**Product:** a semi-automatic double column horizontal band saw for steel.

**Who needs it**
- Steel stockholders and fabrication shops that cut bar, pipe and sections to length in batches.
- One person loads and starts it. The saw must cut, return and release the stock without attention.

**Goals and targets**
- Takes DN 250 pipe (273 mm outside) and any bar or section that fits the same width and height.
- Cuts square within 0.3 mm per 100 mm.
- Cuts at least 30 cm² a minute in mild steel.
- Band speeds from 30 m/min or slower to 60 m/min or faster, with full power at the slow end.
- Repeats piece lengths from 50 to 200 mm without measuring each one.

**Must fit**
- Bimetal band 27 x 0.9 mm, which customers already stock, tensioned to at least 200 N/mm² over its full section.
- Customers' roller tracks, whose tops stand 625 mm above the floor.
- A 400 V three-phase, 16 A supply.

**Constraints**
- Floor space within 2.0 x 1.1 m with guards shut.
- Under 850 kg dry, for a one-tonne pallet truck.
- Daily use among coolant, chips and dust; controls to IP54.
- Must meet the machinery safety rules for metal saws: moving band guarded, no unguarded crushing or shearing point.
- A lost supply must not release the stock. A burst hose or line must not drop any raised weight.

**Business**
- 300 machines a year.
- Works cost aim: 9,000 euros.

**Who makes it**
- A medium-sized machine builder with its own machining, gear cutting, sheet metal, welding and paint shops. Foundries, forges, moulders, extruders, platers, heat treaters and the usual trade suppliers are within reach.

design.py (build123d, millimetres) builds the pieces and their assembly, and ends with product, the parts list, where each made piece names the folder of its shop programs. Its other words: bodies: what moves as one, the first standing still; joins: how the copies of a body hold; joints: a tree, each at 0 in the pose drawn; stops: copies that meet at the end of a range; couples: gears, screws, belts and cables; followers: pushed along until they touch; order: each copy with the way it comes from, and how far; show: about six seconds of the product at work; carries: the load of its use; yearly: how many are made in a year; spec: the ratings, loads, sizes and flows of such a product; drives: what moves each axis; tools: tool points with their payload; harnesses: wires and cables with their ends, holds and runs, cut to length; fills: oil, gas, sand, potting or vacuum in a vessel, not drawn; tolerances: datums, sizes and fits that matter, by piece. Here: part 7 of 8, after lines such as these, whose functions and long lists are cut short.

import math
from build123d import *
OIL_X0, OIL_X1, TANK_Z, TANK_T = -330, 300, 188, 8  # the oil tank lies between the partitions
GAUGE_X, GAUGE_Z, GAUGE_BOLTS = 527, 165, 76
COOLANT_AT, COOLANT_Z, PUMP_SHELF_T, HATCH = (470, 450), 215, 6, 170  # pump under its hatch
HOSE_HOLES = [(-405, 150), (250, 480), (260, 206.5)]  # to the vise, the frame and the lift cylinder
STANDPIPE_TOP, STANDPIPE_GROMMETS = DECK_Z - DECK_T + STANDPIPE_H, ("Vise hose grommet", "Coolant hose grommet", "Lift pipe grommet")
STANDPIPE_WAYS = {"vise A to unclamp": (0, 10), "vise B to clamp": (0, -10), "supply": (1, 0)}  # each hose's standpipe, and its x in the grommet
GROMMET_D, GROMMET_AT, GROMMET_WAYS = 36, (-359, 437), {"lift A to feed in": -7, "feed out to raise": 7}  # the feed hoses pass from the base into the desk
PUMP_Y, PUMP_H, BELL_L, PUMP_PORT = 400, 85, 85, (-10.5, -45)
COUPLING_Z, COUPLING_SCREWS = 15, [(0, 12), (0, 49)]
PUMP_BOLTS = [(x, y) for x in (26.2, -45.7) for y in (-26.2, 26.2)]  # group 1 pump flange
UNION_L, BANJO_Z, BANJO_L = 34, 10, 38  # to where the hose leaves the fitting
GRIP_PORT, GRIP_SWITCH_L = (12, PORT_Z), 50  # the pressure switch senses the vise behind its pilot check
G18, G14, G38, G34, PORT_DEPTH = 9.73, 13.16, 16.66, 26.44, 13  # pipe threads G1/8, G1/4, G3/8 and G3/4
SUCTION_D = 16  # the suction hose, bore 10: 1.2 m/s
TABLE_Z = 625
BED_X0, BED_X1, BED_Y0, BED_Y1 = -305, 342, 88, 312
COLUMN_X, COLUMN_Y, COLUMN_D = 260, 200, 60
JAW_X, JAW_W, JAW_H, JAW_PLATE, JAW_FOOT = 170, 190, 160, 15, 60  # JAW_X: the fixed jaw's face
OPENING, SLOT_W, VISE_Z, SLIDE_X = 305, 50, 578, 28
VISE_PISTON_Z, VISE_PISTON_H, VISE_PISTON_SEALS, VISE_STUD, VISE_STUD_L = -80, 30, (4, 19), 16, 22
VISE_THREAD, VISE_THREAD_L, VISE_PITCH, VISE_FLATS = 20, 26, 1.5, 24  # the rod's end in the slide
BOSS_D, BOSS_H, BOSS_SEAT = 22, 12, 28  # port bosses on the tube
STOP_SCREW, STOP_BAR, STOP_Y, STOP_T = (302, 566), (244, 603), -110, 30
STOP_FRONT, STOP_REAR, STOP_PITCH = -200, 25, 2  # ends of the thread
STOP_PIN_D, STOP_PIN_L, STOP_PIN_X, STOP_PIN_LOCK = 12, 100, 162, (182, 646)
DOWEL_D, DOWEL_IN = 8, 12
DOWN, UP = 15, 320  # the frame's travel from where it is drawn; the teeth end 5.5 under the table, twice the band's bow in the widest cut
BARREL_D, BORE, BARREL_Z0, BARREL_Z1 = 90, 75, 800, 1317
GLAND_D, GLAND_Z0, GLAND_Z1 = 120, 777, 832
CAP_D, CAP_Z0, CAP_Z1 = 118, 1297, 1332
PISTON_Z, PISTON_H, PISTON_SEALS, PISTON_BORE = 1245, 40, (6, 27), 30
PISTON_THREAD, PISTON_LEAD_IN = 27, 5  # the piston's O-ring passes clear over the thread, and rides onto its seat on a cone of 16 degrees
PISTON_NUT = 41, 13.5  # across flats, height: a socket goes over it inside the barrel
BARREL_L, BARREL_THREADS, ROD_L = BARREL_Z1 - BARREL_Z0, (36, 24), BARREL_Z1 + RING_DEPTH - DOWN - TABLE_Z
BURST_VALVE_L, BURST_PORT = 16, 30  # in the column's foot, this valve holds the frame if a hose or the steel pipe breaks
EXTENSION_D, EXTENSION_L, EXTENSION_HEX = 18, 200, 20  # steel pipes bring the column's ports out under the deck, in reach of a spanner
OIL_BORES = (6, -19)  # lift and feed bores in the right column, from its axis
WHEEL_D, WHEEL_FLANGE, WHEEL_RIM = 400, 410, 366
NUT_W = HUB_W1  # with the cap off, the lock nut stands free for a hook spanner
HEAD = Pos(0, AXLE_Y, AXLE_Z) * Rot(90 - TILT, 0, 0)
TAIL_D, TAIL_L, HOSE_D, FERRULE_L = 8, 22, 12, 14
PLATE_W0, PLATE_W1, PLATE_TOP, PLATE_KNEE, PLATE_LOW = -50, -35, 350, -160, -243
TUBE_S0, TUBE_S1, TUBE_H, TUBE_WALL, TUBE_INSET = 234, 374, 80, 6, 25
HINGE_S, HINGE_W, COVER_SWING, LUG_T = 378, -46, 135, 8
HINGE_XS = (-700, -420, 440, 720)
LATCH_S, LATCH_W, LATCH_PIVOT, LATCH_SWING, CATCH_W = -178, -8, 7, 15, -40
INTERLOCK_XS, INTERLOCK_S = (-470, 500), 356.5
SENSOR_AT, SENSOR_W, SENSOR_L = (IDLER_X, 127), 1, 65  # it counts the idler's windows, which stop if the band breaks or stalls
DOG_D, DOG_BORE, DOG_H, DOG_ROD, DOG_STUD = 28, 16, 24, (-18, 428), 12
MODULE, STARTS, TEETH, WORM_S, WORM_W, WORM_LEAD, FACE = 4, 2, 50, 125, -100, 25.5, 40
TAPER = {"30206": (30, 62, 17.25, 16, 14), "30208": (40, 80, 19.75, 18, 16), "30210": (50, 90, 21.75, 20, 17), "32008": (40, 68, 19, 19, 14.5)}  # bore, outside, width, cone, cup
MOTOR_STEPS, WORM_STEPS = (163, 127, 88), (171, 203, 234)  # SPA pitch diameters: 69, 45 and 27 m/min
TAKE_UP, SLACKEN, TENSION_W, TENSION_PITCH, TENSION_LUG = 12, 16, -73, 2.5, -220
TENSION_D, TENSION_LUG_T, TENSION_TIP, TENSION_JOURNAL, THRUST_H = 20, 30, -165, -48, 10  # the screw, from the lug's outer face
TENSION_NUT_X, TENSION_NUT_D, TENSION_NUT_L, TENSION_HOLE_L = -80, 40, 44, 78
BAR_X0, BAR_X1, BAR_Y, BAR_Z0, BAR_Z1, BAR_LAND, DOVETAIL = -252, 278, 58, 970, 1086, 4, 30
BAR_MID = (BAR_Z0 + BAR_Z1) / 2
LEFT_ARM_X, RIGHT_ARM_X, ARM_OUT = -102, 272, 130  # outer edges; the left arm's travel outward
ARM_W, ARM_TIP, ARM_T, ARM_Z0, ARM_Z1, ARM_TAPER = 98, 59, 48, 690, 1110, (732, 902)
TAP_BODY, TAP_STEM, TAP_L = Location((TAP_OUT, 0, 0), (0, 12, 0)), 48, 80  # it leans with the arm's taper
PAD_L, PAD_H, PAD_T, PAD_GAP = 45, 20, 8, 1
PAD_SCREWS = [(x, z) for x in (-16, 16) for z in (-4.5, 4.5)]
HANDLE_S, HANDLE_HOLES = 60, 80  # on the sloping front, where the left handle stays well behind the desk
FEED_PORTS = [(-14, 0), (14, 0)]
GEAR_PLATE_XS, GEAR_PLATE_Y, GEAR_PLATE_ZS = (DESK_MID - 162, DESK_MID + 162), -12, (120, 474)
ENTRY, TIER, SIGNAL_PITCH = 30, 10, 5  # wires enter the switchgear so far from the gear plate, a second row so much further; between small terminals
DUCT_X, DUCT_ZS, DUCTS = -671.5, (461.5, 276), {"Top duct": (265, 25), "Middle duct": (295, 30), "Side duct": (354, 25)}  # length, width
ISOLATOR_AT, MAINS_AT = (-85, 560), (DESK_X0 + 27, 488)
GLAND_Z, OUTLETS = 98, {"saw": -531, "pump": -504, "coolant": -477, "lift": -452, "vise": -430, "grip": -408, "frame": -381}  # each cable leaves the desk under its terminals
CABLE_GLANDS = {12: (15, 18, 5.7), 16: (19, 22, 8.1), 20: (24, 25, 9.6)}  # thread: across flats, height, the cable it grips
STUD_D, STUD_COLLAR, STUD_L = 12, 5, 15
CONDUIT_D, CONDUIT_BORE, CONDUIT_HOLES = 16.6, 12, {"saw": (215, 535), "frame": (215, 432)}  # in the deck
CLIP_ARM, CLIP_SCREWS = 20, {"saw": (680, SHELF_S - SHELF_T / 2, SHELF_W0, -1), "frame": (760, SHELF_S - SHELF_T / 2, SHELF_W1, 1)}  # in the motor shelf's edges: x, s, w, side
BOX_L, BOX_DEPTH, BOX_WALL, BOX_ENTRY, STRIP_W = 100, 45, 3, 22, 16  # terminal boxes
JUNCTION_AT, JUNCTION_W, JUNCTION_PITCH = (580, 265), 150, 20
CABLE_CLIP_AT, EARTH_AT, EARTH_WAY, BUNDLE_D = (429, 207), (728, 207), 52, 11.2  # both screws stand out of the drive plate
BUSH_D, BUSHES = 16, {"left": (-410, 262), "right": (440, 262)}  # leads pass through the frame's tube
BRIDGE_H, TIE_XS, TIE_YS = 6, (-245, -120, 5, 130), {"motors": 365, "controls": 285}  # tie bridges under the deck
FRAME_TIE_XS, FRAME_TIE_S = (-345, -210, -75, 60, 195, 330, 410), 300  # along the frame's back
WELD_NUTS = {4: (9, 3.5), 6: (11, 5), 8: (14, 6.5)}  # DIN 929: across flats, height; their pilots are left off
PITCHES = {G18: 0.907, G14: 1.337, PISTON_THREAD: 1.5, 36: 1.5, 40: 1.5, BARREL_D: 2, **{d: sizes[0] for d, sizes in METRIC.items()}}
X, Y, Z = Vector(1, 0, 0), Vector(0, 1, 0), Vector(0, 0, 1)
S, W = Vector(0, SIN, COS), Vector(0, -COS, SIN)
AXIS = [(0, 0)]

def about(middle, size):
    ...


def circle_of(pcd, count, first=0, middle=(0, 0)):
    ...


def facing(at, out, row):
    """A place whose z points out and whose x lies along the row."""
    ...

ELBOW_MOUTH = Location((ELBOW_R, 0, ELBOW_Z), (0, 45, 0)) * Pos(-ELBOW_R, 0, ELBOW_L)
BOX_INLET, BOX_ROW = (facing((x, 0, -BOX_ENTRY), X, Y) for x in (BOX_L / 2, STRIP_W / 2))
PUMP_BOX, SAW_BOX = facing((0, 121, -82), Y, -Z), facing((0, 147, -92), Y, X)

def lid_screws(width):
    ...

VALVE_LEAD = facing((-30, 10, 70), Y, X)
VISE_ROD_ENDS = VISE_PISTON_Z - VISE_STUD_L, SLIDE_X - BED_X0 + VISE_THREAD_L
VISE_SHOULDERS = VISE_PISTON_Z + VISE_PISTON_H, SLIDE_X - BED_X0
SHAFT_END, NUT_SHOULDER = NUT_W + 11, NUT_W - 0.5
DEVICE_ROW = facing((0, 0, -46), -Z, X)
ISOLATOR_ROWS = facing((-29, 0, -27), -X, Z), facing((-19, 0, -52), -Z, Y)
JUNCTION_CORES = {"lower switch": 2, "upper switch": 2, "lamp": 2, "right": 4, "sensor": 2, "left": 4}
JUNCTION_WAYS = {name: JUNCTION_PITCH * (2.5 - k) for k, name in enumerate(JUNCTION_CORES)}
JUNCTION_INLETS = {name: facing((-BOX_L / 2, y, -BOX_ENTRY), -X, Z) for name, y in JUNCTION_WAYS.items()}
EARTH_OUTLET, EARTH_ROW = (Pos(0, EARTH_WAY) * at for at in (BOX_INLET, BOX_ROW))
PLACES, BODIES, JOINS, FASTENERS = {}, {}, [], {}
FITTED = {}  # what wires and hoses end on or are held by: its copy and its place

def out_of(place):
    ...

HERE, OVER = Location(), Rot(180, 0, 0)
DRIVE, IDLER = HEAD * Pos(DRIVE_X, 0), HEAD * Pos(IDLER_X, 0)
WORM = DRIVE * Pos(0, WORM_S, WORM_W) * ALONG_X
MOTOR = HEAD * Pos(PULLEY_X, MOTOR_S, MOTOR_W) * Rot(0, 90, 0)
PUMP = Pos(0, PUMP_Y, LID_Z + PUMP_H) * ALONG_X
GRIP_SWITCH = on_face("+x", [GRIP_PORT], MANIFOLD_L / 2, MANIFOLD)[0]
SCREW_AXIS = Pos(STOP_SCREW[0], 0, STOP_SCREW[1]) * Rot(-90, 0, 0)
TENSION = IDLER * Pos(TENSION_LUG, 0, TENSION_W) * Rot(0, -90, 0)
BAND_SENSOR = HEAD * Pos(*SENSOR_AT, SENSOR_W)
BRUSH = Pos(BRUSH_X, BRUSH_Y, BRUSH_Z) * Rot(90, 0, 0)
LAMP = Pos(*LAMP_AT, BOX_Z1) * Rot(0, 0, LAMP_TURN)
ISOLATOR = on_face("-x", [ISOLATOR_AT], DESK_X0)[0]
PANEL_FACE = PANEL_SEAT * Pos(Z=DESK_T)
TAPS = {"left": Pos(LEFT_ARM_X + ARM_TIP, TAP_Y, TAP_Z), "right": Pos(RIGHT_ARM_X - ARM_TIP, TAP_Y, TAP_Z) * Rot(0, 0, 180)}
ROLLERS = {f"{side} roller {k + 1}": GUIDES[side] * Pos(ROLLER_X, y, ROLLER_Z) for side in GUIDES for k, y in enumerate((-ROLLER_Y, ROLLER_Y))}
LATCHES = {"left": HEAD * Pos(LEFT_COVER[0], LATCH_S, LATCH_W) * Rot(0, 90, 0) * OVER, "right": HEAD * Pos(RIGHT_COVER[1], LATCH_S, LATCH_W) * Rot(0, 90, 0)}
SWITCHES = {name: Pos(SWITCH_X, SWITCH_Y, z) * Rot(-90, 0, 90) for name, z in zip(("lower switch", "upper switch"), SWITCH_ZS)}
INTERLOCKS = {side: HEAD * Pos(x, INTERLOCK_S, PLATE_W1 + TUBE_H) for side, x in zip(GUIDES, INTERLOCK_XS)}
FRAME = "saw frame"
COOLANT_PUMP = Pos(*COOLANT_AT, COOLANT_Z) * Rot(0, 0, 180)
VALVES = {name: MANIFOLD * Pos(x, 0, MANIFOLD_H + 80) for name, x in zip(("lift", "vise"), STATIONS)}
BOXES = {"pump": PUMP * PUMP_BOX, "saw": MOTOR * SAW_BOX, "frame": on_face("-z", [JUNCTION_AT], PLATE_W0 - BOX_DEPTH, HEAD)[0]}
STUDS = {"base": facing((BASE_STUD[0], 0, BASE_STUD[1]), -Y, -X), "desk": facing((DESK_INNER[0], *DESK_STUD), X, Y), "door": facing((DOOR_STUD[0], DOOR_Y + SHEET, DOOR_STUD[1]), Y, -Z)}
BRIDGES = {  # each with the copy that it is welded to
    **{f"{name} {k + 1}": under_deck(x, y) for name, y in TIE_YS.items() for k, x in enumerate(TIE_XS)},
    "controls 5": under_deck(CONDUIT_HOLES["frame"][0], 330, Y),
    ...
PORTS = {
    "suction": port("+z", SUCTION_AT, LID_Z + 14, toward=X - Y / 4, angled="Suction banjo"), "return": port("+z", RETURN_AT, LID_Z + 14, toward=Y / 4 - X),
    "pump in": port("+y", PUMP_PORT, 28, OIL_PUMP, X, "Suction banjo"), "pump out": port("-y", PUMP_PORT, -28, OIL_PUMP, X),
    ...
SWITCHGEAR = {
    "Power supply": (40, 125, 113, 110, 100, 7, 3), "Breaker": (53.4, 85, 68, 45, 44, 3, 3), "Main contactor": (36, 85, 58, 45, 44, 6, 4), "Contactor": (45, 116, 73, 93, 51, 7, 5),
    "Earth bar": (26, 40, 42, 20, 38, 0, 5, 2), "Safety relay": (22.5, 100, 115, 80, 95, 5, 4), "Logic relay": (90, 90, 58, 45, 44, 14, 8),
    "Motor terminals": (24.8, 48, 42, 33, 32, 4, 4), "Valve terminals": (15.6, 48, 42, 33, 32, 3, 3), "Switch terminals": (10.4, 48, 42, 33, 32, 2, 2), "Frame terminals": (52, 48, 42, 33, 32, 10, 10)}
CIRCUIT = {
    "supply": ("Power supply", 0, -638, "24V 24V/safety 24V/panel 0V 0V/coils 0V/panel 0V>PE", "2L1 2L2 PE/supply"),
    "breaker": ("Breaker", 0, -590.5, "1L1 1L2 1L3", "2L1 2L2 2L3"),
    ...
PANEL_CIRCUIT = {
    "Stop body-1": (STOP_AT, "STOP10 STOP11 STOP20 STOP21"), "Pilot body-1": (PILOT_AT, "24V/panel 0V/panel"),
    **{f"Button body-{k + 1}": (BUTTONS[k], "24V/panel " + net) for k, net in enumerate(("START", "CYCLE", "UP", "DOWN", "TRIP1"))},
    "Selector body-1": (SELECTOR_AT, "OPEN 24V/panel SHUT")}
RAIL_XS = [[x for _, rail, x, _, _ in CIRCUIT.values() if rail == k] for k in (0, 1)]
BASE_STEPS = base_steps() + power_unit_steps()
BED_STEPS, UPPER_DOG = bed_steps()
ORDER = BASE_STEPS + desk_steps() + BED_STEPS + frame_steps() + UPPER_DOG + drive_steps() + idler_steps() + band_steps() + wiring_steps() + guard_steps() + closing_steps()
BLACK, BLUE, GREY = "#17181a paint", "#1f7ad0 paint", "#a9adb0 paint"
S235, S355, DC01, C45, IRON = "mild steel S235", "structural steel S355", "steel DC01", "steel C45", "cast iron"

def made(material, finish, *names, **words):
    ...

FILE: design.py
def bought(sold_as, material, *parts, **words):
    """Each part is (name, finish, grams); the words go to the first."""
    return {name: {"bought": sold_as, "material": material, "finish": finish, "grams": grams, **(words if k == 0 else {})} for k, (name, finish, grams) in enumerate(parts)}


def thread(male, d, pitch, start, end, places=AXIS, axis="z"):
    def point(u, v, level):
        return {"x": [level, u, v], "y": [u, level, v], "z": [u, v, level]}[axis]

    return [{"male": male, "d": d, "pitch": pitch, "from": point(u, v, start), "to": point(u, v, end)} for u, v in places]


def gland_thread(d, place, depth=2 * BOX_WALL):
    return {"male": False, "d": d, "pitch": 1.5, "from": place.position, "to": (place * Pos(Z=-depth)).position}


def box_threads(box, inlet):
    """Those of a motor's terminal box."""
    return [*thread(False, 4, 0.7, box.position.Y - 10, box.position.Y, [(x, box.position.Z + z) for x, z in lid_screws(BOX_L)], "y"), gland_thread(inlet, box * BOX_INLET)]


def joint(name, kind, on, moves, at, axis, span=None, **words):
    at = at.position if isinstance(at, Location) else at
    return {"name": name, "type": kind, "on": on, "moves": moves, "at": at, "axis": axis, **({"range": span} if span else {}), **words}


def stop(name, at, first, second):
    return {"joint": name, "at": at, "between": [first, second]}


# Wires and hoses

AMPS = {"24V": 3.9, "0V": 3.9, "SAFE": 3.3, **dict.fromkeys(("RAISE", "LOWER", "UNCLAMP", "CLAMP"), 1.25),
        **{stage + phase: 7.5 for stage in ("", "1", "2", "3") for phase in ("L1", "L2", "L3")},
        **{f"{phase}{k}": amps for k, amps in enumerate((5, 1.5, 0.3), 1) for phase in "UVW"}, "PE": 0}
WIRED = "Socket screw M5x16-1"  # the wiring follows the lamp
PIPED = "Dog rod-1"  # the feed valve's hoses go in before its hatch is shut
IN_BOX = 44  # from a terminal box's gland to its strip


def nets_of(labels):
    return [label.partition("/")[0] for label in labels.split()]


def wire_end(copy, place, by="ferrule", pitch=8):
    return {"on": copy, "by": by, "at": place.position, "out": out_of(place), "row": Plane(place).x_dir, **({"pitch": pitch} if by == "ferrule" else {})}


def device_end(name, side):
    """The upper (1) or lower (-1) terminals of a device on a rail."""
    copy, place = FITTED[name]
    width, height, _, _, _, above, below, *tiers = SWITCHGEAR[CIRCUIT[name][0]]
    count, edge = above if side > 0 else below, side * height / 2
    end = wire_end(copy, place * facing((0, edge, ENTRY), Y * side, X), pitch=width / count)
    if tiers:
        end["pins"] = {str(k + 1): (place * Pos(width * ((k % count + 0.5) / count - 0.5), edge, ENTRY + k // count * TIER)).position for k in range(count * tiers[0])}
    return end


def glands(*names):
    return {name: {"by": FITTED[name][0], "at": (FITTED[name][1] * Pos(Z=7)).position, "along": out_of(FITTED[name][1])} for name in names}


def clip(name, d=CONDUIT_D):
    copy, place = FITTED[name]
    return {name: {"by": copy, "at": (place * Pos(0, CLIP_ARM, d / 2 + 1)).position, "along": Plane(place).x_dir}}


def ties(bundle, *names, aside=0):
    """On the bridges whose names begin so; aside: where two leads share them."""
    return {name: {"tie": f"Tie bridge-{PLACES['Tie bridge'].index(at) + 1}", "at": (at * Pos(0, aside, BRIDGE_H + bundle / 2)).position, "along": Plane(at).x_dir}
            for name, (at, _) in BRIDGES.items() if name.startswith(names)}


def cable(size, start, end, labels):
    nets = nets_of(labels)
    colours = ["brown", "black", "grey", "blue", "white", "red", "violet", "pink", "orange"]
    return {"kind": f"{len(nets)}x{size} flex cable", "from": start, "to": end,
            "cores": [[net, str(k + 1), str(k + 1), "green-yellow" if net == "PE" else colours[k], AMPS.get(net, 0.1)] for k, net in enumerate(nets)]}


def field_cables(size, *names):
    """From the desk's terminals to what they serve."""
    return [cable(size, f"{name} terminals", name, CIRCUIT[name][3]) for name in names]


def in_conduit(*via):
    return {"via": via, "cover": f"conduit {CONDUIT_BORE}"}


def mains_harness():
    return {
        "name": "Mains", "after": "Isolator knob-1",
        "ends": {"mains": {"by": "open", "at": [MAINS_AT[0], 70, MAINS_AT[1]], "out": -Y}, "isolator": wire_end("Isolator-1", ISOLATOR * ISOLATOR_ROWS[0])},
        "holds": glands("mains inlet"),
        "runs": [["mains", 65, "mains inlet", 117, "isolator"]],
        "cables": [cable(2.5, "mains", "isolator", "L1 L2 L3 PE")]}

def desk_harness():
    y, (top, middle), foot = GEAR_PLATE_Y - ENTRY, DUCT_ZS, GEAR_PLATE_ZS[0] - 12
    ends, labels = {"isolator": wire_end("Isolator-1", ISOLATOR * ISOLATOR_ROWS[1])}, {"isolator": "1L1 1L2 1L3 PE"}
    for name, (*_, above, below) in CIRCUIT.items():
        for row, side, nets in (f"{name} top", 1, above), (f"{name} bottom", -1, below):
            if nets:
                ends[row], labels[row] = device_end(name, side), nets
    for copy, (at, nets) in PANEL_CIRCUIT.items():
        ends[copy], labels[copy] = wire_end(copy, PANEL_FACE * Pos(*at) * DEVICE_ROW, pitch=SIGNAL_PITCH), nets
    for k, (name, at) in enumerate(STUDS.items()):
        ends[name], labels[name] = {"on": f"Earth stud-{k + 1}", "by": "ring M6", "at": (at * Pos(Z=STUD_COLLAR)).position, "out": Plane(at).x_dir, "row": out_of(at)}, "PE/" + name

    chains = {}
    for name, nets in labels.items():
        for pin, label in enumerate(nets.split(), 1):
            chains.setdefault(label, []).append(f"{name}.{pin}")
    wires = [[net, a, b, "2.5 mm2 green-yellow" if net.endswith("PE") else "1.5 mm2 black 600 V" if net[-2] in "LUVW" and net[-1] in "123" else "0.75 mm2 blue", AMPS.get(net, 0.1)]
             for label, pins in chains.items() for net in nets_of(label) for a, b in zip(pins, pins[1:])]

    xs, columns = RAIL_XS[0], sorted({at[0] for at, _ in PANEL_CIRCUIT.values()})
    forks = {"top": xs[:-2], "middle": xs}
    holds = {**{f"{duct} {k}": {"at": (x, y, z), "along": X} for duct, z in zip(forks, DUCT_ZS) for k, x in enumerate(forks[duct])},
             "side": {"at": (DUCT_X, y, middle), "along": Z}, "foot": {"at": (DUCT_X, y, foot), "along": Z},
             **{f"column {k}": {"at": (PANEL_FACE * Pos(x, 3, -75)).position, "along": X} for k, x in enumerate(columns)}, **ties(9, "panel")}
    runs = [
        {"via": ["top 0", 216, (DUCT_X, y, top), "side", middle - foot, "foot"], "in": "Side duct-1"},
        *[{"via": [f"{duct} 0", *(item for k, (a, b) in enumerate(zip(xs, forks[duct][1:]), 1) for item in (b - a, f"{duct} {k}"))], "in": f"{duct.title()} duct-1"} for duct in forks],
        ["side", 35, "middle 0"], ["isolator", 107, "top 0"], ["top 1", 92, "panel", 90, "column 1"], ["column 0", 60, "column 1", 60, "column 2", 60, "column 3"],
        ["top 4", 68, (xs[-2] - 8, y, top - 2), "coolant contactor top"],
        *[[f"column {columns.index(at[0])}", 43, copy] for copy, (at, _) in PANEL_CIRCUIT.items()],
        *[["foot", length, name] for name, length in {"safety bottom": 60, "logic bottom": 110, "base": 85, "desk": 95, "door": 305}.items()]]
    for name, (_, rail, x, _, _) in CIRCUIT.items():
        for row, duct in zip((f"{name} top", f"{name} bottom"), list(forks)[rail:]):
            if duct == "middle" or x in forks[duct]:
                fork = f"{duct} {min(range(len(xs)), key=lambda k: abs(xs[k] - x))}"
                runs.append([fork, round((ends[row]["at"] - Vector(holds[fork]["at"])).length) - 4, row])
    return {"name": "Desk", "after": WIRED, "ends": ends, "holds": holds, "runs": runs, "wires": wires}


def tied_along(name, count):
    """From bridge to bridge of a straight row."""
    names = [f"{name} {k + 1}" for k in range(count)]
    return [names[0], *(item for a, b in zip(names, names[1:]) for item in (round((BRIDGES[b][0].position - BRIDGES[a][0].position).length) + 1, b))]


def motor_harness():
    lengths = {"saw": 725, "pump": 705, "coolant": 685}
    return {
        "name": "Motors", "after": WIRED,
        "ends": {**{f"{name} terminals": device_end(name, -1) for name in lengths}, "saw": wire_end("Saw motor-1", BOXES["saw"] * BOX_ROW), "pump": wire_end("Pump motor-1", BOXES["pump"] * BOX_ROW),
                 "coolant": wire_end("Coolant pump-1", COOLANT_PUMP * facing((32, -64, 110), X, Z), "lead")},
        "holds": {**glands(*(f"{name} outlet" for name in lengths), "pump inlet", "saw deck", "saw inlet"), **clip("saw clip"), **ties(17, "motors")},
        "runs": [*[[f"{name} terminals", 98, f"{name} outlet", length, (OUTLETS[name], 200, 200), (OIL_X0 - 40, 340, 395), "motors 1"] for name, length in lengths.items()],
                 ["motors 1", 140, "pump inlet", IN_BOX, "pump"],
                 [*tied_along("motors", 4), 425, (OIL_X1, 350, 395), "coolant"],
                 ["motors 4", 275, (210, 470, 400), "saw deck"],
                 in_conduit("saw deck", 725, (340, 535, 590), (560, 500, 520), "saw clip", 280, "saw inlet"),
                 ["saw inlet", IN_BOX, "saw"]],
        "cables": field_cables(1.5, *lengths)}


def control_harness():
    lengths = {"lift": 610, "vise": 645, "grip": 650, "frame": 635}
    return {
        "name": "Controls", "after": WIRED,
        "ends": {**{f"{name} terminals": device_end(name, -1) for name in lengths}, "frame": wire_end("Junction box-1", BOXES["frame"] * BOX_ROW),
                 **{name: wire_end(f"Solenoid valve-{k + 1}", at * VALVE_LEAD, "lead") for k, (name, at) in enumerate(VALVES.items())},
                 "grip": wire_end("Pressure switch-1", GRIP_SWITCH * Pos(Z=GRIP_SWITCH_L), "lead")},
        "holds": {**glands(*(f"{name} outlet" for name in lengths), "frame deck", "frame inlet"), **clip("frame clip"), **ties(16, "controls"), **ties(14, "controls 4"), **ties(9.4, "controls 5")},
        "runs": [*[[f"{name} terminals", 98, f"{name} outlet", length, (OUTLETS[name], 170, 200), (OIL_X0 - 40, 285, 395), "controls 1"] for name, length in lengths.items()],
                 ["controls 1", 135, "lift"],
                 [*tied_along("controls", 4), 114, "controls 5", 150, (215, 408, 422), "frame deck"],
                 ["controls 3", 110, "vise"], ["controls 4", 310, (215, 255, 330), "grip"],
                 in_conduit("frame deck", 865, (340, 420, 590), (600, 370, 520), "frame clip", 260, "frame inlet"),
                 ["frame inlet", IN_BOX, "frame"]],
        "cables": field_cables(0.75, *lengths)}


def frame_harnesses():
    def through_tube(name):
        return [(HEAD * Pos(*BUSHES[name], w)).position for w in range(PLATE_W1 + TUBE_H + 2, PLATE_W0 - 4, -20)]

    def harness(title, leads, holds, runs):
        """leads: each one's copy, its place and its nets."""
        strip = {f"{name} terminals": wire_end("Junction box-1", BOXES["frame"] * facing((-STRIP_W / 2, JUNCTION_WAYS[name], -BOX_ENTRY), -X, Y), pitch=SIGNAL_PITCH) | {"fitted_in_place": True} for name in leads}
        return {"name": title, "after": WIRED, "ends": {**{name: wire_end(copy, at, "lead") for name, (copy, at, _) in leads.items()}, **strip},
                "holds": {**glands(*(f"{name} inlet" for name in leads)), **holds}, "runs": [*runs, *([f"{name} inlet", IN_BOX, f"{name} terminals"] for name in leads)],
                "cables": [cable(0.75 if JUNCTION_CORES[name] == 2 else 0.5, name, f"{name} terminals", nets) for name, (_, _, nets) in leads.items()]}

    lead, along_frame = facing((0, -55, 15), -Y, X), tied_along("left", len(FRAME_TIE_XS))
    arches = {side: (HEAD * Pos((x + 2 * BUSHES[side][0]) / 3, BUSHES[side][1], PLATE_W1 + TUBE_H + 20)).position for side, x in zip(INTERLOCKS, INTERLOCK_XS)}
    return [
        harness("Travel switches", {name: (f"Limit switch-{k + 1}", at * lead, "24V " + ("LOW", "HIGH")[k]) for k, (name, at) in enumerate(SWITCHES.items())},
                ties(BUNDLE_D, "switches") | clip("switch clip", BUNDLE_D),
                [["lower switch", 148, "switches 1", 83, "switches 2", 135, "switch clip"], ["upper switch", 128, "switches 1"], *(["switch clip", 100, f"{name} inlet"] for name in SWITCHES)]),
        harness("Right cover switch", {"right": ("Cover switch-2", INTERLOCKS["right"] * lead, "STOP12 STOP13 STOP22 STOP23")}, {}, [["right", 295, arches["right"], *through_tube("right"), "right inlet"]]),
        harness("Left cover switch", {"left": ("Cover switch-1", INTERLOCKS["left"] * lead, "STOP11 STOP12 STOP21 STOP22")}, ties(5.7, "left", aside=3),
                [["left", 285, arches["left"], *through_tube("left"), *along_frame, 120, "left inlet"]]),
        harness("Band sensor", {"sensor": ("Band sensor-1", BAND_SENSOR * Pos(Z=-SENSOR_L) * OVER, "24V RUN")}, ties(5.7, "left", "sensor", aside=-3),
                [["sensor", 115, "sensor 1", 135, "sensor 2", 117, *along_frame, 120, "sensor inlet"]]),
        harness("Lamp", {"lamp": ("Lamp-1", LAMP * OVER, "24V 0V")}, ties(5.7, "lamp") | glands("lamp outlet"),
                [["lamp", 142, "lamp 1", 105, "lamp 2", 155, "lamp 3", 95, "lamp 4", 68, "lamp outlet", 145, "lamp 5", 125, "lamp inlet"]]),
        {"name": "Frame earth", "after": WIRED, "holds": glands("earth outlet"), "runs": [["strip", IN_BOX, "earth outlet", 90, "frame"]], "wires": [["PE", "strip.1", "frame.1", "6 mm2 green-yellow"]],
         "ends": {"strip": wire_end("Junction box-1", BOXES["frame"] * EARTH_ROW) | {"fitted_in_place": True},
                  "frame": {"on": "Earth screw-1", "by": "ring M6", "at": (HEAD * Pos(*EARTH_AT, PLATE_W0)).position, "out": -X, "row": -W}}}]


def hose(fluid, name, kind, d, start, end, *way):
    """From a mouth on one copy to a mouth on another: its free lengths, the places that it is led through, and the bridges of its name if it is tied."""
    grip = {"grommet": {"by": "Grommet-1", "at": (GROMMET_AT[0] + GROMMET_WAYS[name], 1, GROMMET_AT[1]), "along": Y}} if name in GROMMET_WAYS else {}
    grip |= clip("hose clip", HOSE_D) if name == "left guide" else standpipe(*STANDPIPE_WAYS[name]) if name in STANDPIPE_WAYS else {}
    return {"name": f"{fluid} hose, {name}", "after": PIPED if name in GROMMET_WAYS else WIRED, "ends": {"a": wire_end(*start, "fitting"), "b": wire_end(*end, "fitting")}, "holds": ties(d, name) | grip,
            "runs": [["a", *way, "b"]], "cables": [{"kind": kind, "d": d, "from": "a", "to": "b"}]}


def standpipe(k, x):
    return {"standpipe": {"by": f"{STANDPIPE_GROMMETS[k]}-1", "at": (HOSE_HOLES[k][0] + x, HOSE_HOLES[k][1], STANDPIPE_TOP - 3), "along": Z}}


def oil_hoses():
    def mouth(name):
        kind, at = PORTS[name]
        return FITTED[name][0], at * {"Union": Pos(Z=UNION_L), "Elbow": ELBOW_MOUTH}.get(kind, Location((BANJO_L, 0, BANJO_Z), (0, 90, 0)))

    suction = hose("Oil", "suction to pump in", "black hydraulic hose DN10", SUCTION_D, mouth("suction"), mouth("pump in"), 235, (256, 328, 234))
    return [suction] + [hose("Oil", f"{start} to {end}", "black hydraulic hose DN6", HOSE_D, mouth(start), mouth(end), *way) for start, end, *way in (
        ("pump out", "P", 320, (268, 297, 278)),
        ("T", "return", 168, (-125, 314, 226)),
        ("lift A", "feed in", 410, (OIL_X0, 112, 385), "grommet", 186),
        ("feed out", "raise", 186, "grommet", 198, (OIL_X0, 80, 410), *tied_along("feed out to raise", 3), 255),
        ("lift B", "lower", 435, (0, 270, 385), (170, 262, 408)),
        ("vise A", "unclamp", 330, "vise A to unclamp 1", 355, (OIL_X0, 125, 412), "standpipe", 51),
        ("vise B", "clamp", 705, (10, 255, 345), (-150, 160, 420), (OIL_X0, 148, 392), "standpipe", 295))]


def coolant_hoses():
    def tip(tail):
        return tail, FITTED[tail][1]

    return [hose("Coolant", name, f"{'black' if name == 'supply' else 'white'} PVC hose DN8", HOSE_D, tip(start), tip(f"Hose nipple-{k + 1}"), *way) for k, (name, start, *way) in enumerate((
        ("left guide", "Tap-1", 188, "hose clip", 615, (-98, 125, 1015), (-50, 145, 1055), (190, 130, 1045)),
        ("right guide", "Tap-2", 385, (172, 84, 850), (215, 106, 850), (255, 108, 772), (325, 122, 785), "right guide", 147),
        ("brush", "Brush pipe-1", 385, (378, 290, 690), (343, 292, 810), "brush", 137),
        ("supply", "Hose tail-1", 345, (OIL_X1, COOLANT_AT[1], 255), "standpipe", 1050, (340, 480, 595), (530, 480, 524), (590, 390, 580), (440, 320, 605), (362, 340, 720), (343, 318, 830), "supply", 118)))]


STOP_RANGE = [STOP_FRONT - STOP_Y, STOP_REAR - STOP_Y - STOP_T]
ARM_IN = RIGHT_ARM_X - LEFT_ARM_X - 2 * ARM_W
SAW_MOTOR = "three-phase motor, frame 100L on feet, 2.2 kW, 1430 rpm, 400 V 5 A"
PUMP_MOTOR = "three-phase motor, frame 80 with B14 flange, 0.55 kW, 1400 rpm, 400 V 1.5 A"
OIL_BAR = 40
SHOW_TURN = 25740


def dragged(d):
    return round(SHOW_TURN * MOTOR_STEPS[1] / WORM_STEPS[1] * STARTS / TEETH * WHEEL_D / d)


product = {
    "name": "Double column horizontal band saw, 300 mm",
    "yearly": 300,
    "pieces": {
        **made(S235, BLACK, "Base floor", "Base front", "Base rear", "Base left end", "Base right end", "Partition", "Baffle", "Tank top", "Pump shelf", "Deck", "Standpipe", "Tray lip", "Tray cheek", "Foot", "Tank lid",
               "Frame tube", "Band shield", "Drive plate", "Idler plate", "Idler rib", "Wheel wall", "Right side plate", "Left side plate", "Gland seat", "Sleeve block", "Beam front", "Beam rear", "Beam top", "Column hood", "Hood lid",
               "Shelf arm", "Motor shelf", "Tension lug", "Hinge bracket", "Right latch catch", "Left latch catch", "Barrel flange"),
        **made(DC01, BLACK, "Front panel", "Rear panel", "Pump hatch", "Chip screen", "Desk back", "Desk left side", "Desk right side", "Door frame", "Door lip", "Desk fascia", "Desk top", "Desk door", "Guard back"),
        **made(DC01, BLUE, "Left cover", "Right cover", "Cover end", "Cover cheek", "Guard rim", "Guard face"),
        **made(S235, BLUE, "Cover lug", "Guard lug"),
        **made(IRON, BLACK, "Front table", "Moving jaw", "Right pedestal", "Left pedestal", "Left sleeve", "Gear case", "Gear cover", "Motor pulley", "Worm pulley"),
        **made(IRON, BLACK, "Bed", threads=thread(False, 16, 2, BED_Y0, BED_Y0 + 26, [STOP_BAR], "y")),
        **made(IRON, GREY, "Drive wheel", "Idler wheel"),
        **made(IRON, BLUE, "Left arm", "Right arm", "Guide head"),
        **made(IRON, "cast iron", "Piston", "Vise piston", "Vise gland"),
        **made(S355, BLACK, "Vise barrel", "Vise bottom", "Vise flange"),
        **made(S355, BLACK, "Port boss", threads=thread(False, G14, PITCHES[G14], 0, BOSS_H)),
        **made(C45, "chrome", "Vise rod", threads=thread(True, VISE_THREAD, VISE_PITCH, VISE_SHOULDERS[1], VISE_ROD_ENDS[1]) + thread(True, VISE_STUD, PITCHES[VISE_STUD], VISE_ROD_ENDS[0], VISE_PISTON_Z)),
        **made(C45, "blackened steel", "Vise slide", threads=thread(False, VISE_THREAD, VISE_PITCH, SLIDE_X, SLIDE_X + 30, [(COLUMN_Y, VISE_Z)], "x")),
        **made(S235, GREY, "Hub cap"),
        **made(C45, BLACK, "Rear cap", "Worm cap", "Worm seal cap"),
        **made(C45, "blackened steel", "Jaw plate", "Tension slide", "Tension rail", "Arm clamp", "Manifold", "Dog"),
        **made(C45, "blackened steel", "Dog rod", threads=thread(True, DOG_STUD, PITCHES[DOG_STUD], DOG_ROD[0], 0)),
        **made(C45, "steel", "Guide bar", "Gear spacer"),
        **made(C45, "steel", "Output shaft", "Idler axle", threads=thread(True, 40, 1.5, NUT_W, SHAFT_END)),
        **made(C45, "chrome", "Left column"),
        **made(C45, "chrome", "Right column", threads=thread(True, PISTON_THREAD, 1.5, PISTON_Z + PISTON_H - TABLE_Z, ROD_L)
               + thread(False, G14, 1.337, 0, BURST_PORT, [(0, OIL_BORES[0])]) + thread(False, G14, 1.337, 0, PORT_DEPTH, [(0, OIL_BORES[1])])),
        **made(C45, "blackened steel", "Stop screw", threads=thread(True, 16, STOP_PITCH, STOP_FRONT, STOP_REAR)),
        **made(C45, "blackened steel", "Stop bar", threads=thread(True, 16, 2, BED_Y0, BED_Y0 + 22)),
        **made(S235, BLACK, "Length stop", threads=thread(False, 16, STOP_PITCH, 0, STOP_T, [STOP_SCREW], "y")),
        **made(S355, BLACK, "Barrel", threads=thread(True, BARREL_D, 2, 0, BARREL_THREADS[0]) + thread(True, BARREL_D, 2, BARREL_L - BARREL_THREADS[1], BARREL_L)),
        **made(C45, BLACK, "Gland", threads=thread(False, BARREL_D, 2, BARREL_Z0 - GLAND_Z0, GLAND_Z1 - GLAND_Z0)),
        **made(C45, BLACK, "Barrel cap", threads=thread(False, BARREL_D, 2, 0, BARREL_Z1 - CAP_Z0)),
        **made("alloy steel 42CrMo4", "steel", "Worm"),
        **made(C45, "steel", "Worm wheel hub"),
        **made(DC01, "steel", "Grease disc"),
        **made(DC01, BLACK, "Valve wall", "Valve floor", "Valve hatch"),
        **made("bronze CuSn12", "bronze", "Worm wheel", "Guide sleeve"),
        **made("bronze CuSn12", "bronze", "Tension nut", threads=thread(False, TENSION_D, TENSION_PITCH, *about(0, TENSION_NUT_D), axis="x")),
        **made(C45, "blackened steel", "Tension screw", threads=thread(True, TENSION_D, TENSION_PITCH, TENSION_TIP, TENSION_JOURNAL)),
        **made("aluminium 5052-H32", "aluminium", "Scale"),
        **made("aluminium 6061-T6", "aluminium", "Distributor"),
        **made("aluminium 5052-H32", "#eceef0 paint", "Control panel"),
        **made("galvanised steel DX51D", "zinc steel", "Gear plate"),
        **made(S235, "zinc steel", "Switch plate", "Jack plate"),
        **made(S235, "blackened steel", "Brush bracket"),
        **made("copper", "copper", "Brush pipe"),
        **made("rubber NBR", "black rubber", "Lid gasket", "Hatch gasket", "Panel gasket", "Valve gasket"),
        **made("foam", "black foam", "Desk gasket"),  # self-adhesive closed-cell NBR sponge
        **bought(SAW_MOTOR, "aluminium", ("Saw motor", BLACK, 20900), threads=box_threads(SAW_BOX, 20)),
        **bought(SAW_MOTOR, C45, ("Saw motor shaft", "steel", 1700)),
        **bought(PUMP_MOTOR, C45, ("Pump motor shaft", "steel", 570)),
        **bought(PUMP_MOTOR, "aluminium", ("Pump motor", "grey paint", 8930), threads=thread(False, 6, 1, 0, -12, circle_of(100, 4, 45)) + box_threads(PUMP_BOX, 16)),
        **bought("bellhousing with foot, IEC 80 B14 to group 1 pump", "aluminium", ("Bell housing", "aluminium", 1300), threads=thread(False, 6, 1, BELL_L - 12, BELL_L, PUMP_BOLTS)),
        **bought("jaw coupling 19, bores 19 and 10, 17 N m", "aluminium", ("Coupling", "aluminium", 170),
                 threads=thread(False, 6, 1, 9.5, 20, COUPLING_SCREWS[:1], "y") + thread(False, 6, 1, 5, 20, COUPLING_SCREWS[1:], "y")),
        **bought("gear pump group 1, 4.2 cm3, European flange, G3/8 in, G1/4 out, 250 bar", "aluminium", ("Oil pump", "aluminium", 1376), ("Oil pump shaft", "steel", 32),
                 threads=thread(False, G38, 1.337, 15, 28, [PUMP_PORT], "y") + thread(False, G14, 1.337, -15, -28, [PUMP_PORT], "y")),
        **bought("directional valve NG6, 4/3, centred with A and B to T, 24 V dc 30 W, continuous duty, 60 L/min, with 2 m of cable", "cast iron", ("Solenoid valve", "dark grey paint", 1972)),
        **bought("modular relief valve NG6, P to T, set to 40 bar", "steel", ("Relief valve", "blackened steel", 1200)),
        **bought("modular reducing valve NG6, in P, 10 to 35 bar", "steel", ("Reducing valve", "blackened steel", 1200)),
        **bought("modular pilot check valve NG6, in A and B", "steel", ("Pilot check", "blackened steel", 1000)),
        **bought("modular counterbalance valve NG6, in A, seated, without remote pilot, with free-flow check, 7 to 35 bar, set to 10", "steel", ("Counterbalance valve", "blackened steel", 1300)),
        **bought("pressure switch G1/4, 1 NO, 24 V 2 A, 5 to 50 bar, makes at 85% and breaks at 70% of the vise's pressure, with 2 m of cable", "steel", ("Pressure switch", "zinc steel", 95), threads=thread(True, G14, 1.337, 0, -11)),
        **bought("valve stack bolt M5x135, 12.9", "steel", ("Valve bolt", "blackened steel", 22), threads=thread(True, 5, 0.8, 0, -135)),
        **bought("pressure gauge 63, 0 to 60 bar, G1/4 below", "steel", ("Pressure gauge", "stainless steel", 150), threads=thread(True, G14, 1.337, 0, -12)),
        **bought("tank-top suction strainer M36x1.5, G3/8, 125 micron", "steel", ("Suction strainer", "zinc steel", 245), threads=thread(True, 36, 1.5, 0, -12) + thread(False, G38, 1.337, 1, 14)),
        **bought("crimped hose end DN10, banjo with G3/8 bolt and seals", "steel", ("Suction banjo", "zinc steel", 130), threads=thread(True, G38, 1.337, 0, -11)),
        **bought("hose burst valve insert G1/4, shuts at 10 L/min", "steel", ("Burst valve", "steel", 9), threads=thread(True, G14, 1.337, 0, BURST_VALVE_L)),
        **bought("compression fitting for 8 tube, G1/4 male, bored through", "brass", ("Pipe fitting", "brass", 50), threads=thread(True, G14, 1.337, 0, -12)),
        **bought("tank-top return strainer M36x1.5, G1/4, 125 micron", "steel", ("Strainer", "zinc steel", 250), threads=thread(True, 36, 1.5, 0, -12) + thread(False, G14, 1.337, 1, 14)),
        **bought("crimped hose end DN6, straight, G1/4 male swivel", "steel", ("Union", "zinc steel", 48), threads=thread(True, G14, 1.337, 0, -11)),
        **bought("crimped hose end DN6, 45 degrees, G1/4 male swivel", "steel", ("Elbow", "zinc steel", 60), threads=thread(True, G14, 1.337, 0, -11)),
        **bought("extension nipple G1/4 male to female, 200 long, with captive seal, 250 bar", "steel", ("Port extension", "zinc steel", 330),
                 threads=thread(True, G14, 1.337, 0, -11) + thread(False, G14, 1.337, EXTENSION_L - PORT_DEPTH, EXTENSION_L)),
        **bought("crimped hose end DN6, banjo with G1/4 bolt and seals", "steel", ("Banjo", "zinc steel", 95), threads=thread(True, G14, 1.337, 0, -11)),
        **bought("hose tail G3/4 to 8", "brass", ("Hose tail", "brass", 100), threads=thread(True, G34, 1.814, 0, -13)),
        **bought("hose tail G1/8 to 8", "brass", ("Hose nipple", "brass", 11), threads=thread(True, G18, 0.907, 0, -7)),
        **bought("crimp ferrule for hose 8 x 12", "stainless steel 304", ("Hose ferrule", "stainless steel", 4)),
        **bought("breather plug G1/4", "brass", ("Breather", "brass", 18), threads=thread(True, G14, 1.337, 0, -10)),
        **bought("rod wiper 60x68x5, press-in", "rubber PU", ("Wiper", "black rubber", 4)),
        **bought("self-adhesive strip 15 x 10, soft closed-cell NBR sponge, bonded at the corners", "foam", ("Door seal", "black foam", 30)),
        **bought("split sealing grommet for a 36 hole in 8 of wall, two bores of 12", "rubber NBR", ("Grommet", "black rubber", 14)),
        **bought("edge protection strip for 4 mm plate, 330 long", "rubber NBR", ("Edge strip", "black rubber", 10)),
        **bought("filler breather cap with dipstick M36x1.5", "PA6", ("Filler", "black plastic", 60), threads=thread(True, 36, 1.5, 0, -12)),
        **bought("screw plug DIN 908 G1/4 with seal", "steel", ("Plug", "zinc steel", 17), threads=thread(True, G14, 1.337, 0, -10)),
        **bought("sight level gauge, two M10 banjo bolts 76 apart", "aluminium", ("Level gauge", "aluminium", 105), ("Level glass", "#3a3d40 plastic", 8), threads=thread(True, 10, 1.5, 0, -21, [(0, y) for y in about(0, GAUGE_BOLTS)])),
        **bought("coolant immersion pump 25 L/min, 120 deep, 90 W, 400 V, with 2 m of cable", "aluminium", ("Coolant pump", "grey paint", 3800), threads=thread(False, G34, 1.814, 55, 70, [(0, 29)], "x")),
        **bought("rod seal U-cup 28x35x5", "rubber PU", ("Vise rod seal", "blue rubber", 4)),
        **bought("piston seal U-cup 50x40x7", "rubber PU", ("Vise piston seal", "blue rubber", 5)),
        **bought("rod wiper 28x36x5, press-in", "rubber PU", ("Vise wiper", "black rubber", 2)),
        "Vise gland ring": {"bought": "ORING 46x2"},
        "Vise piston ring": {"bought": "ORING 13x2"},
        **bought("spoked handwheel 110, bore 12, M6 set screw", "cast iron", ("Handwheel", "chrome", 420), threads=thread(False, 6, 1, 6, 14, [(0, 6)], "x")),
        **bought("round clamping knob 68, M12x50 stud", "bakelite", ("Clamp knob", "#0c1424 plastic", 160), threads=thread(True, 12, 1.75, 0, -50)),
        **bought("rod seal U-cup 60x70x7", "rubber PU", ("Rod seal", "blue rubber", 8)),
        **bought("piston seal U-cup 75x65x7", "rubber PU", ("Piston seal", "blue rubber", 8)),
        "Barrel ring": {"bought": "ORING 79x2"},
        "Piston ring": {"bought": f"ORING {PISTON_BORE}x2"},
        "Worm cap ring": {"bought": "ORING 58x2"},
        "Rear cap ring": {"bought": "ORING 76x2"},
        "Cover ring": {"bought": "ORING 218x2"},
        "Stop pin": {"bought": f"ISO2338 {STOP_PIN_D}x{STOP_PIN_L}", "finish": "blackened steel"},
        "Dowel": {"bought": f"ISO2338 {DOWEL_D}x{2 * DOWEL_IN}"},
        **bought("shaft seal 50x72x8 A", "rubber NBR", ("Output seal", "black rubber", 30)),
        **bought("shaft seal 30x47x7 A", "rubber NBR", ("Worm seal", "black rubber", 14)),
        **bought("shaft seal 50x68x8 A", "rubber NBR", ("Hub seal", "black rubber", 24)),
        **bought("shaft collar DIN 705 A 20, M6", "steel", ("Shaft collar", "zinc steel", 52), threads=thread(False, 6, 1, -16, -TENSION_D / 2, [(0, 7)], "x")),
        **bought("shim ring DIN 988 50x62x0.5, thickness chosen at assembly", "steel", ("Worm shim", "steel", 4)),
        **bought("shim ring DIN 988 63x80x0.5, thickness chosen at assembly", "steel", ("Output shim", "steel", 7)),
        **bought("cone grease nipple M6 x 1, short", "steel", ("Grease nipple", "brass", 3), threads=thread(True, 6, 1, 0, -5.5)),
        "Bleed screw": {"bought": "ISO4762 M6x12", "finish": "blackened steel"},
        **bought("sealing ring DIN 7603 A 6x10x1", "copper", ("Sealing ring", "copper", 0.4)),
        **bought("hexagon thin nut DIN 439 B M27x1.5, set with threadlocker", "steel", ("Piston nut", "steel", 90), threads=thread(False, PISTON_THREAD, 1.5, 0, PISTON_NUT[1])),
        **bought("slotted lock nut M40x1.5, self-locking, KM8 size", "steel", ("Lock nut", "steel", 85), threads=thread(False, 40, 1.5, 0, 9)),
        **{name: entry for size, grams in (("30206", 230), ("30208", 420), ("30210", 540), ("32008", 270)) for name, entry in bought(
            "taper roller bearing {}, {} x {} x {}".format(size, *TAPER[size]), "bearing steel 100Cr6", (f"Cup {size}", "steel", grams // 3), (f"Cone {size}", "steel", grams - grams // 3)).items()},
        **bought("axial ball bearing 20 x 35 x 10", "bearing steel 100Cr6", ("Thrust washer", "steel", 20), ("Thrust race", "steel", 20)),
        **bought("sealed ball bearing 608-2RS, 8 x 22 x 7", "bearing steel 100Cr6", ("Roller", "steel", 9), ("Roller race", "steel", 3)),
        **bought("parallel key DIN 6885 A 16x10x45", C45, ("Gear key", "steel", 52)),
        **bought("parallel key DIN 6885 A 14x9x56", C45, ("Wheel key", "steel", 52)),
        **bought("parallel key DIN 6885 A 8x7x50", C45, ("Pulley key", "steel", 21)),
        **bought("cogged V-belt XPA 982", "rubber", ("V-belt", "black rubber", 115)),
        **bought("bimetal saw band 3505 x 27 x 0.9, M42, 3 teeth an inch", "spring steel", ("Band", "blackened steel", 630), flexible=True),
        **bought("carbide band guide pad 45 x 20 x 8, 4 x M4", "tungsten carbide", ("Side pad", "steel", 70), threads=thread(False, 4, 0.7, 2, PAD_T + PAD_GAP / 2, PAD_SCREWS, "y")),
        **bought("carbide back-up button 16 x 6", "tungsten carbide", ("Back pad", "steel", 17)),
        **bought("spring lock washer M10, DIN 127 B, 10.2 x 18.1 x 2.2", "steel", ("Lock washer", "zinc steel", 2.6)),
        **bought("large or penny washer ISO7093 M8, 24 x 2, zinc steel", "steel", ("Wide washer", "zinc steel", 6.2)),
        **bought("grooved pin 2 x 5, round head, steel, ISO 8746", "steel", ("Grooved pin", "zinc steel", 0.2)),
        **bought("spacer sleeve 8.4 x 12 x 20", "steel", ("Spacer", "zinc steel", 9)),
        **bought("spacer sleeve 8.4 x 16 x 6", "steel", ("Plate spacer", "zinc steel", 7)),
        **bought("spacer sleeve 8.4 x 16 x 2", "steel", ("Desk spacer", "zinc steel", 2.3)),
        **bought("spacer sleeve 8.4 x 16 x 28", "steel", ("Guard spacer", "zinc steel", 32)),
        **bought("spacer sleeve 6.4 x 12 x 20", "steel", ("Clip spacer", "zinc steel", 13)),
        **bought("P-clip 12, rubber-lined, for M6", "steel", ("Hose clip", "zinc steel", 9)),
        **bought("wire wheel brush 90 x 20, bore 12", "steel", ("Brush hub", BLUE, 50), ("Brush", "brass", 85)),
        **bought("mini ball valve G1/8 with elbow and hose tail 8", "brass", ("Tap", "nickel", 75), ("Tap handle", "red paint", 6), threads=thread(True, G18, 0.907, -7, 0, axis="x")),
        **bought("bow handle, 80 centres, M6", "PA6", ("Handle", "#0c1424 plastic", 35), threads=thread(False, 6, 1, 0, 13, [(x, 0) for x in about(0, HANDLE_HOLES)])),
        **{name: entry for use in ("Hinge", "Sleeve") for name, entry in bought(
            "shoulder screw 8 x 10, M6, 12.9", "steel", (f"{use} screw", "blackened steel", 11), threads=thread(True, 6, 1, -9, 0)).items()},
        **bought("weld-on hook latch 66 x 18, with spring", S235, ("Latch base", "zinc steel", 12), ("Latch hook", "zinc steel", 20)),
        **bought("weld-on hinge 10 x 40 with a loose pin", S235, ("Desk knuckle", BLACK, 8), ("Door knuckle", BLACK, 8), ("Door pin", "zinc steel", 10)),
        **bought("cam lock 19 x 16, ramped cam 50, 2 keys", "zinc", ("Lock barrel", "chrome", 18), ("Lock plug", "nickel", 26), ("Lock cam", "zinc steel", 28), threads=thread(True, 19, 1, 0, -16)),
        **bought("panel nut M19x1", "steel", ("Lock barrel nut", "zinc steel", 3), threads=thread(False, 19, 1, -4, 0)),
        **bought("spare key on a split ring 25", "brass", ("Spare key", "brass", 9)),
        **bought("gooseneck machine lamp, LED 24 V 6 W, with 2 m of cable", "steel", ("Lamp", BLACK, 750), ("Lamp lens", "clear", 20)),
        **bought("limit switch 31 wide, roller plunger, 1 NC 1 NO, 240 V 3 A, with 2 m of cable", "PA6-GF30", ("Limit switch", "black plastic", 95), ("Switch plunger", "steel", 13)),
        **bought("tongue-operated safety switch 31 wide, 2 NC with positive opening, 24 V 2 A, IP67, with 2 m of cable", "PA6-GF30", ("Cover switch", "red plastic", 105)),
        **bought("actuator tongue for hinged guards, radius 100 or more", "steel", ("Cover tongue", "steel", 12)),
        **bought("inductive proximity sensor M12x1, two-wire, 24 V 0.1 A, range 8, IP67, with 2 m of cable", "brass", ("Band sensor", "nickel", 35), threads=thread(True, 12, 1, -6, -SENSOR_L)),
        **bought("thin lock nut M12x1", "brass", ("Sensor nut", "nickel", 4), threads=thread(False, 12, 1, -4, 0)),
        **bought("push button for a 22 mm hole, metal bezel, 1 NO 1 NC, 24 V 3 A", "PA6", ("Button body", "chrome", 31), ("Button cap", "#5fd0a8 plastic", 3), threads=thread(True, 22, 1.5, 0, -16)),
        **bought("selector switch for a 22 mm hole, metal bezel, 1 - 0 - 2, springs back to 0, 24 V 3 A", "PA6", ("Selector body", "chrome", 32), ("Selector handle", "#4fc4c0 plastic", 7), threads=thread(True, 22, 1.5, 0, -16)),
        **bought("signal lamp 22 mm, LED, 24 V 0.5 W, white", "PA6", ("Pilot body", "black plastic", 14), ("Pilot lens", "white plastic", 4), threads=thread(True, 22, 1.5, 0, -16)),
        **bought("emergency stop button for a 22 mm hole, 32 mm head, 2 NC, 24 V 3 A", "PA6", ("Stop body", "yellow plastic", 42), ("Stop head", "red plastic", 9), threads=thread(True, 22, 1.5, 0, -16)),
        **bought("panel flow control valve with check, pressure-compensated from 5 bar, G1/4, 0.02 to 8 L/min, with dial", "steel", ("Feed valve", "zinc steel", 480), ("Feed knob", "#55595c plastic", 45), threads=thread(True, 22, 1.5, 0, 10) + thread(False, G14, 1.337, -40, -28, FEED_PORTS)),
        **bought("rotary isolator 32 A 400 V, 3-pole with an earth terminal, 22 mm fixing, lockable", "PA6", ("Isolator", "black plastic", 190), ("Isolator knob", "red plastic", 18), threads=thread(True, 22, 1.5, 0, 8)),
        **bought("panel nut M22x1.5", "PA6", ("Device nut", "grey plastic", 3), threads=thread(False, 22, 1.5, -4, 0)),
        **bought("conduit clip 17, hole 6.4", "steel", ("Conduit clip", "zinc steel", 12)),
        **bought("cable clip 11, hole 6.4", "steel", ("Cable clip", "zinc steel", 9)),
        **bought("earthing screw M6x20, hexagon head with serrated face", "brass", ("Earth screw", "brass", 7), threads=thread(True, 6, 1, 0, -20)),
        **bought("conduit fitting M20x1.5 for conduit 12, with cable grip, IP68", "PA6", ("Conduit fitting", "black plastic", 12), threads=thread(True, 20, 1.5, 0, -8)),
        **{name: entry for d in CABLE_GLANDS for name, entry in bought(f"cable gland M{d}x1.5, IP68", "PA6", (f"Cable gland M{d}", "black plastic", d // 2), threads=thread(True, d, 1.5, 0, -8)).items()},
        **bought("gland lock nut M20x1.5", "PA6", ("Gland nut", "black plastic", 2), threads=thread(False, 20, 1.5, -4, 0)),

        **bought("junction box 150 x 100 x 45 with a linked terminal strip and earth terminal, IP66", "aluminium", ("Junction box", "aluminium", 450),
                 threads=[*thread(False, 4, 0.7, -10, 0, lid_screws(JUNCTION_W)), gland_thread(20, BOX_INLET), *(gland_thread(12, at) for at in (*JUNCTION_INLETS.values(), EARTH_OUTLET))]),
        **bought("box lid 150 x 100 with its seal", "aluminium", ("Junction box lid", "aluminium", 120)),
        **bought("motor terminal box lid 100 x 100 with its seal", "aluminium", ("Motor box lid", BLACK, 80)),
        **bought("flanged cable bush 16 x 12 x 95", "PA6", ("Cable bush", "black plastic", 10)),
        **{name: entry for piece, through in zip(STANDPIPE_GROMMETS, ("two hoses of 12", "one hose of 12", "two pipes of 18")) for name, entry in bought(
            f"split sealing grommet for a tube of 54 bore and {through}", "rubber NBR", (piece, "black rubber", 36)).items()},
        **bought("weld-on cable tie bridge 28 x 8 x 6", S235, ("Tie bridge", BLACK, 3)),
        **{name: entry for d, grams in ((4, 1.3), (6, 3), (8, 6)) for name, entry in bought(
            f"weld nut M{d}, DIN 929", S235, (f"Weld nut M{d}", BLACK, grams), threads=thread(False, d, PITCHES[d], 0, WELD_NUTS[d][1])).items()},
        **bought("weld-on earthing stud M6 x 10 with collar, copper-plated", S235, ("Earth stud", "copper", 7), threads=thread(True, 6, 1, STUD_COLLAR, STUD_L)),
        **{name: entry for duct, (length, width) in DUCTS.items() for name, entry in bought(f"slotted wiring duct {width} x 60 with cover, self-adhesive, {length} long", "PVC", (duct, "grey plastic", length // 3)).items()},
        **bought("DIN rail 35 x 7.5 x 296", "steel", ("DIN rail", "zinc steel", 105)),
        **bought("circuit breaker 3-pole D10 400 V", "PA6", ("Breaker", "light grey plastic", 330)),
        **bought("rail power supply 400 V to 24 V 5 A 120 W", "aluminium", ("Power supply", "aluminium", 600)),
        **bought("safety relay 24 V, two channels with cross-fault detection, monitored reset, contacts 6 A", "PA6", ("Safety relay", "yellow plastic", 190)),
        **bought("programmable logic relay 24 V, 12 inputs, 8 relay outputs 8 A", "PA6", ("Logic relay", "grey plastic", 300)),
        **bought("contactor 3-pole 9 A 400 V, coil 24 V DC, NC mirror contact, with thermal overload relay set to its motor", "PA6", ("Contactor", "dark grey plastic", 400)),
        **bought("modular contactor 3-pole 25 A 400 V, 4 kW AC-3, coil 24 V DC, NC mirror contact", "PA6", ("Main contactor", "grey plastic", 240)),
        **bought("rail earth terminal block, 10 ways in two rows, 4 mm2", "PA6", ("Earth bar", "green plastic", 70)),
        **bought("rail terminals 4 mm2 32 A, 3 and earth", "PA6", ("Motor terminals", "grey plastic", 45)),
        **bought("rail terminals 2.5 mm2 24 A, 3 ways", "PA6", ("Valve terminals", "grey plastic", 24)),
        **bought("rail terminals 2.5 mm2 24 A, 2 ways", "PA6", ("Switch terminals", "grey plastic", 16)),
        **bought("rail terminals 2.5 mm2 24 A, 9 and earth", "PA6", ("Frame terminals", "grey plastic", 75)),
        **FASTENERS},
    "bodies": BODIES,
    "joins": JOINS + [["Grommet-1", "Desk back-1", "press"]] + [[a + "-1", b, "weld"] for a, others in {
        "Base left end": ["Base rear-1", "Base floor-1"], "Base right end": ["Base rear-1", "Base floor-1", "Tray lip-1"], "Tank top": ["Partition-2", "Base front-1", "Base rear-1"],
        "Deck": ["Base front-1", "Base left end-1", "Base right end-1"], "Base front": ["Partition-1", "Partition-2", "Baffle-1"], "Base rear": ["Partition-1", "Partition-2"],
        "Left side plate": ["Beam front-1", "Beam rear-1", "Beam top-1"], "Beam top": ["Right side plate-1", "Beam rear-1"], "Door lip": ["Door lip-2"],
        "Desk right side": ["Door frame-1", "Desk fascia-1", "Desk top-1", "Valve floor-1"], "Valve wall": ["Desk fascia-1", "Desk top-1"]}.items() for b in others],
    "joints": [
        joint("lift", "slide", "base", FRAME, (COLUMN_X, COLUMN_Y, BARREL_Z0 + 60), Z, [-DOWN, UP]),
        joint("vise", "slide", "base", "jaw", (JAW_X - 45, COLUMN_Y, TABLE_Z - 12), -X, [0, OPENING]),
        joint("pump", "hinge", "base", "pump rotor", PUMP, X),
        joint("saw motor", "hinge", FRAME, "motor rotor", MOTOR, X),
        joint("worm", "hinge", FRAME, "worm", WORM, X),
        joint("drive wheel", "hinge", FRAME, "drive wheel", DRIVE, W),
        joint("tension screw", "hinge", FRAME, "tension screw", TENSION, X, [-SLACKEN * 360 / TENSION_PITCH, TAKE_UP * 360 / TENSION_PITCH]),
        joint("tension", "slide", FRAME, "tension slide", IDLER * Pos(Z=PLATE_W0 - 7), -X, [-SLACKEN, TAKE_UP]),
        joint("idler wheel", "hinge", "tension slide", "idler wheel", IDLER, W),
        joint("guide arm", "slide", FRAME, "left arm", (LEFT_ARM_X + ARM_W / 2, BAR_Y, BAR_MID), X, [-ARM_OUT, ARM_IN], holds_by=["Arm clamp-1", "Guide bar-1"]),
        *[joint(name, "hinge", "left arm" if "left" in name else FRAME, name, at, Z) for name, at in ROLLERS.items()],
        *[joint(f"{side} tap", "hinge", on, f"{side} tap", TAPS[side] * TAP_BODY * Pos(0, -8, TAP_STEM), Plane(TAPS[side]).y_dir, [0, 90], holds_by=[f"Tap-{k}", f"Tap handle-{k}"]) for k, side, on in ((1, "left", "left arm"), (2, "right", FRAME))],
        joint("brush", "hinge", FRAME, "brush", BRUSH * Pos(Z=10), Y),
        joint("handwheel", "hinge", "base", "stop screw", SCREW_AXIS * Pos(Z=BED_Y0 + 20), -Y, [v * 360 / STOP_PITCH for v in STOP_RANGE]),
        joint("length stop", "slide", "base", "length stop", (STOP_BAR[0], STOP_Y, STOP_BAR[1]), Y, STOP_RANGE),
        # An open cover rests on its brackets' horns, 18 degrees past centre; a shut one is latched. A hand only carries it between the two
        joint("left cover", "hinge", FRAME, "left cover", HEAD * Pos(HINGE_XS[0], HINGE_S, HINGE_W), -X, [0, COVER_SWING], after={"lift": 200, "left latch": LATCH_SWING}, holds_by="hand"),
        joint("right cover", "hinge", FRAME, "right cover", HEAD * Pos(HINGE_XS[3], HINGE_S, HINGE_W), -X, [0, COVER_SWING], after={"right latch": LATCH_SWING}, holds_by="hand"),
        *[joint(f"{side} latch", "hinge", f"{side} cover", f"{side} latch", at * Pos(Z=LATCH_PIVOT), -Plane(at).y_dir, [0, LATCH_SWING], holds_by=[f"Latch base-{k + 1}", f"Latch hook-{k + 1}"])
          for k, (side, at) in enumerate(LATCHES.items())],
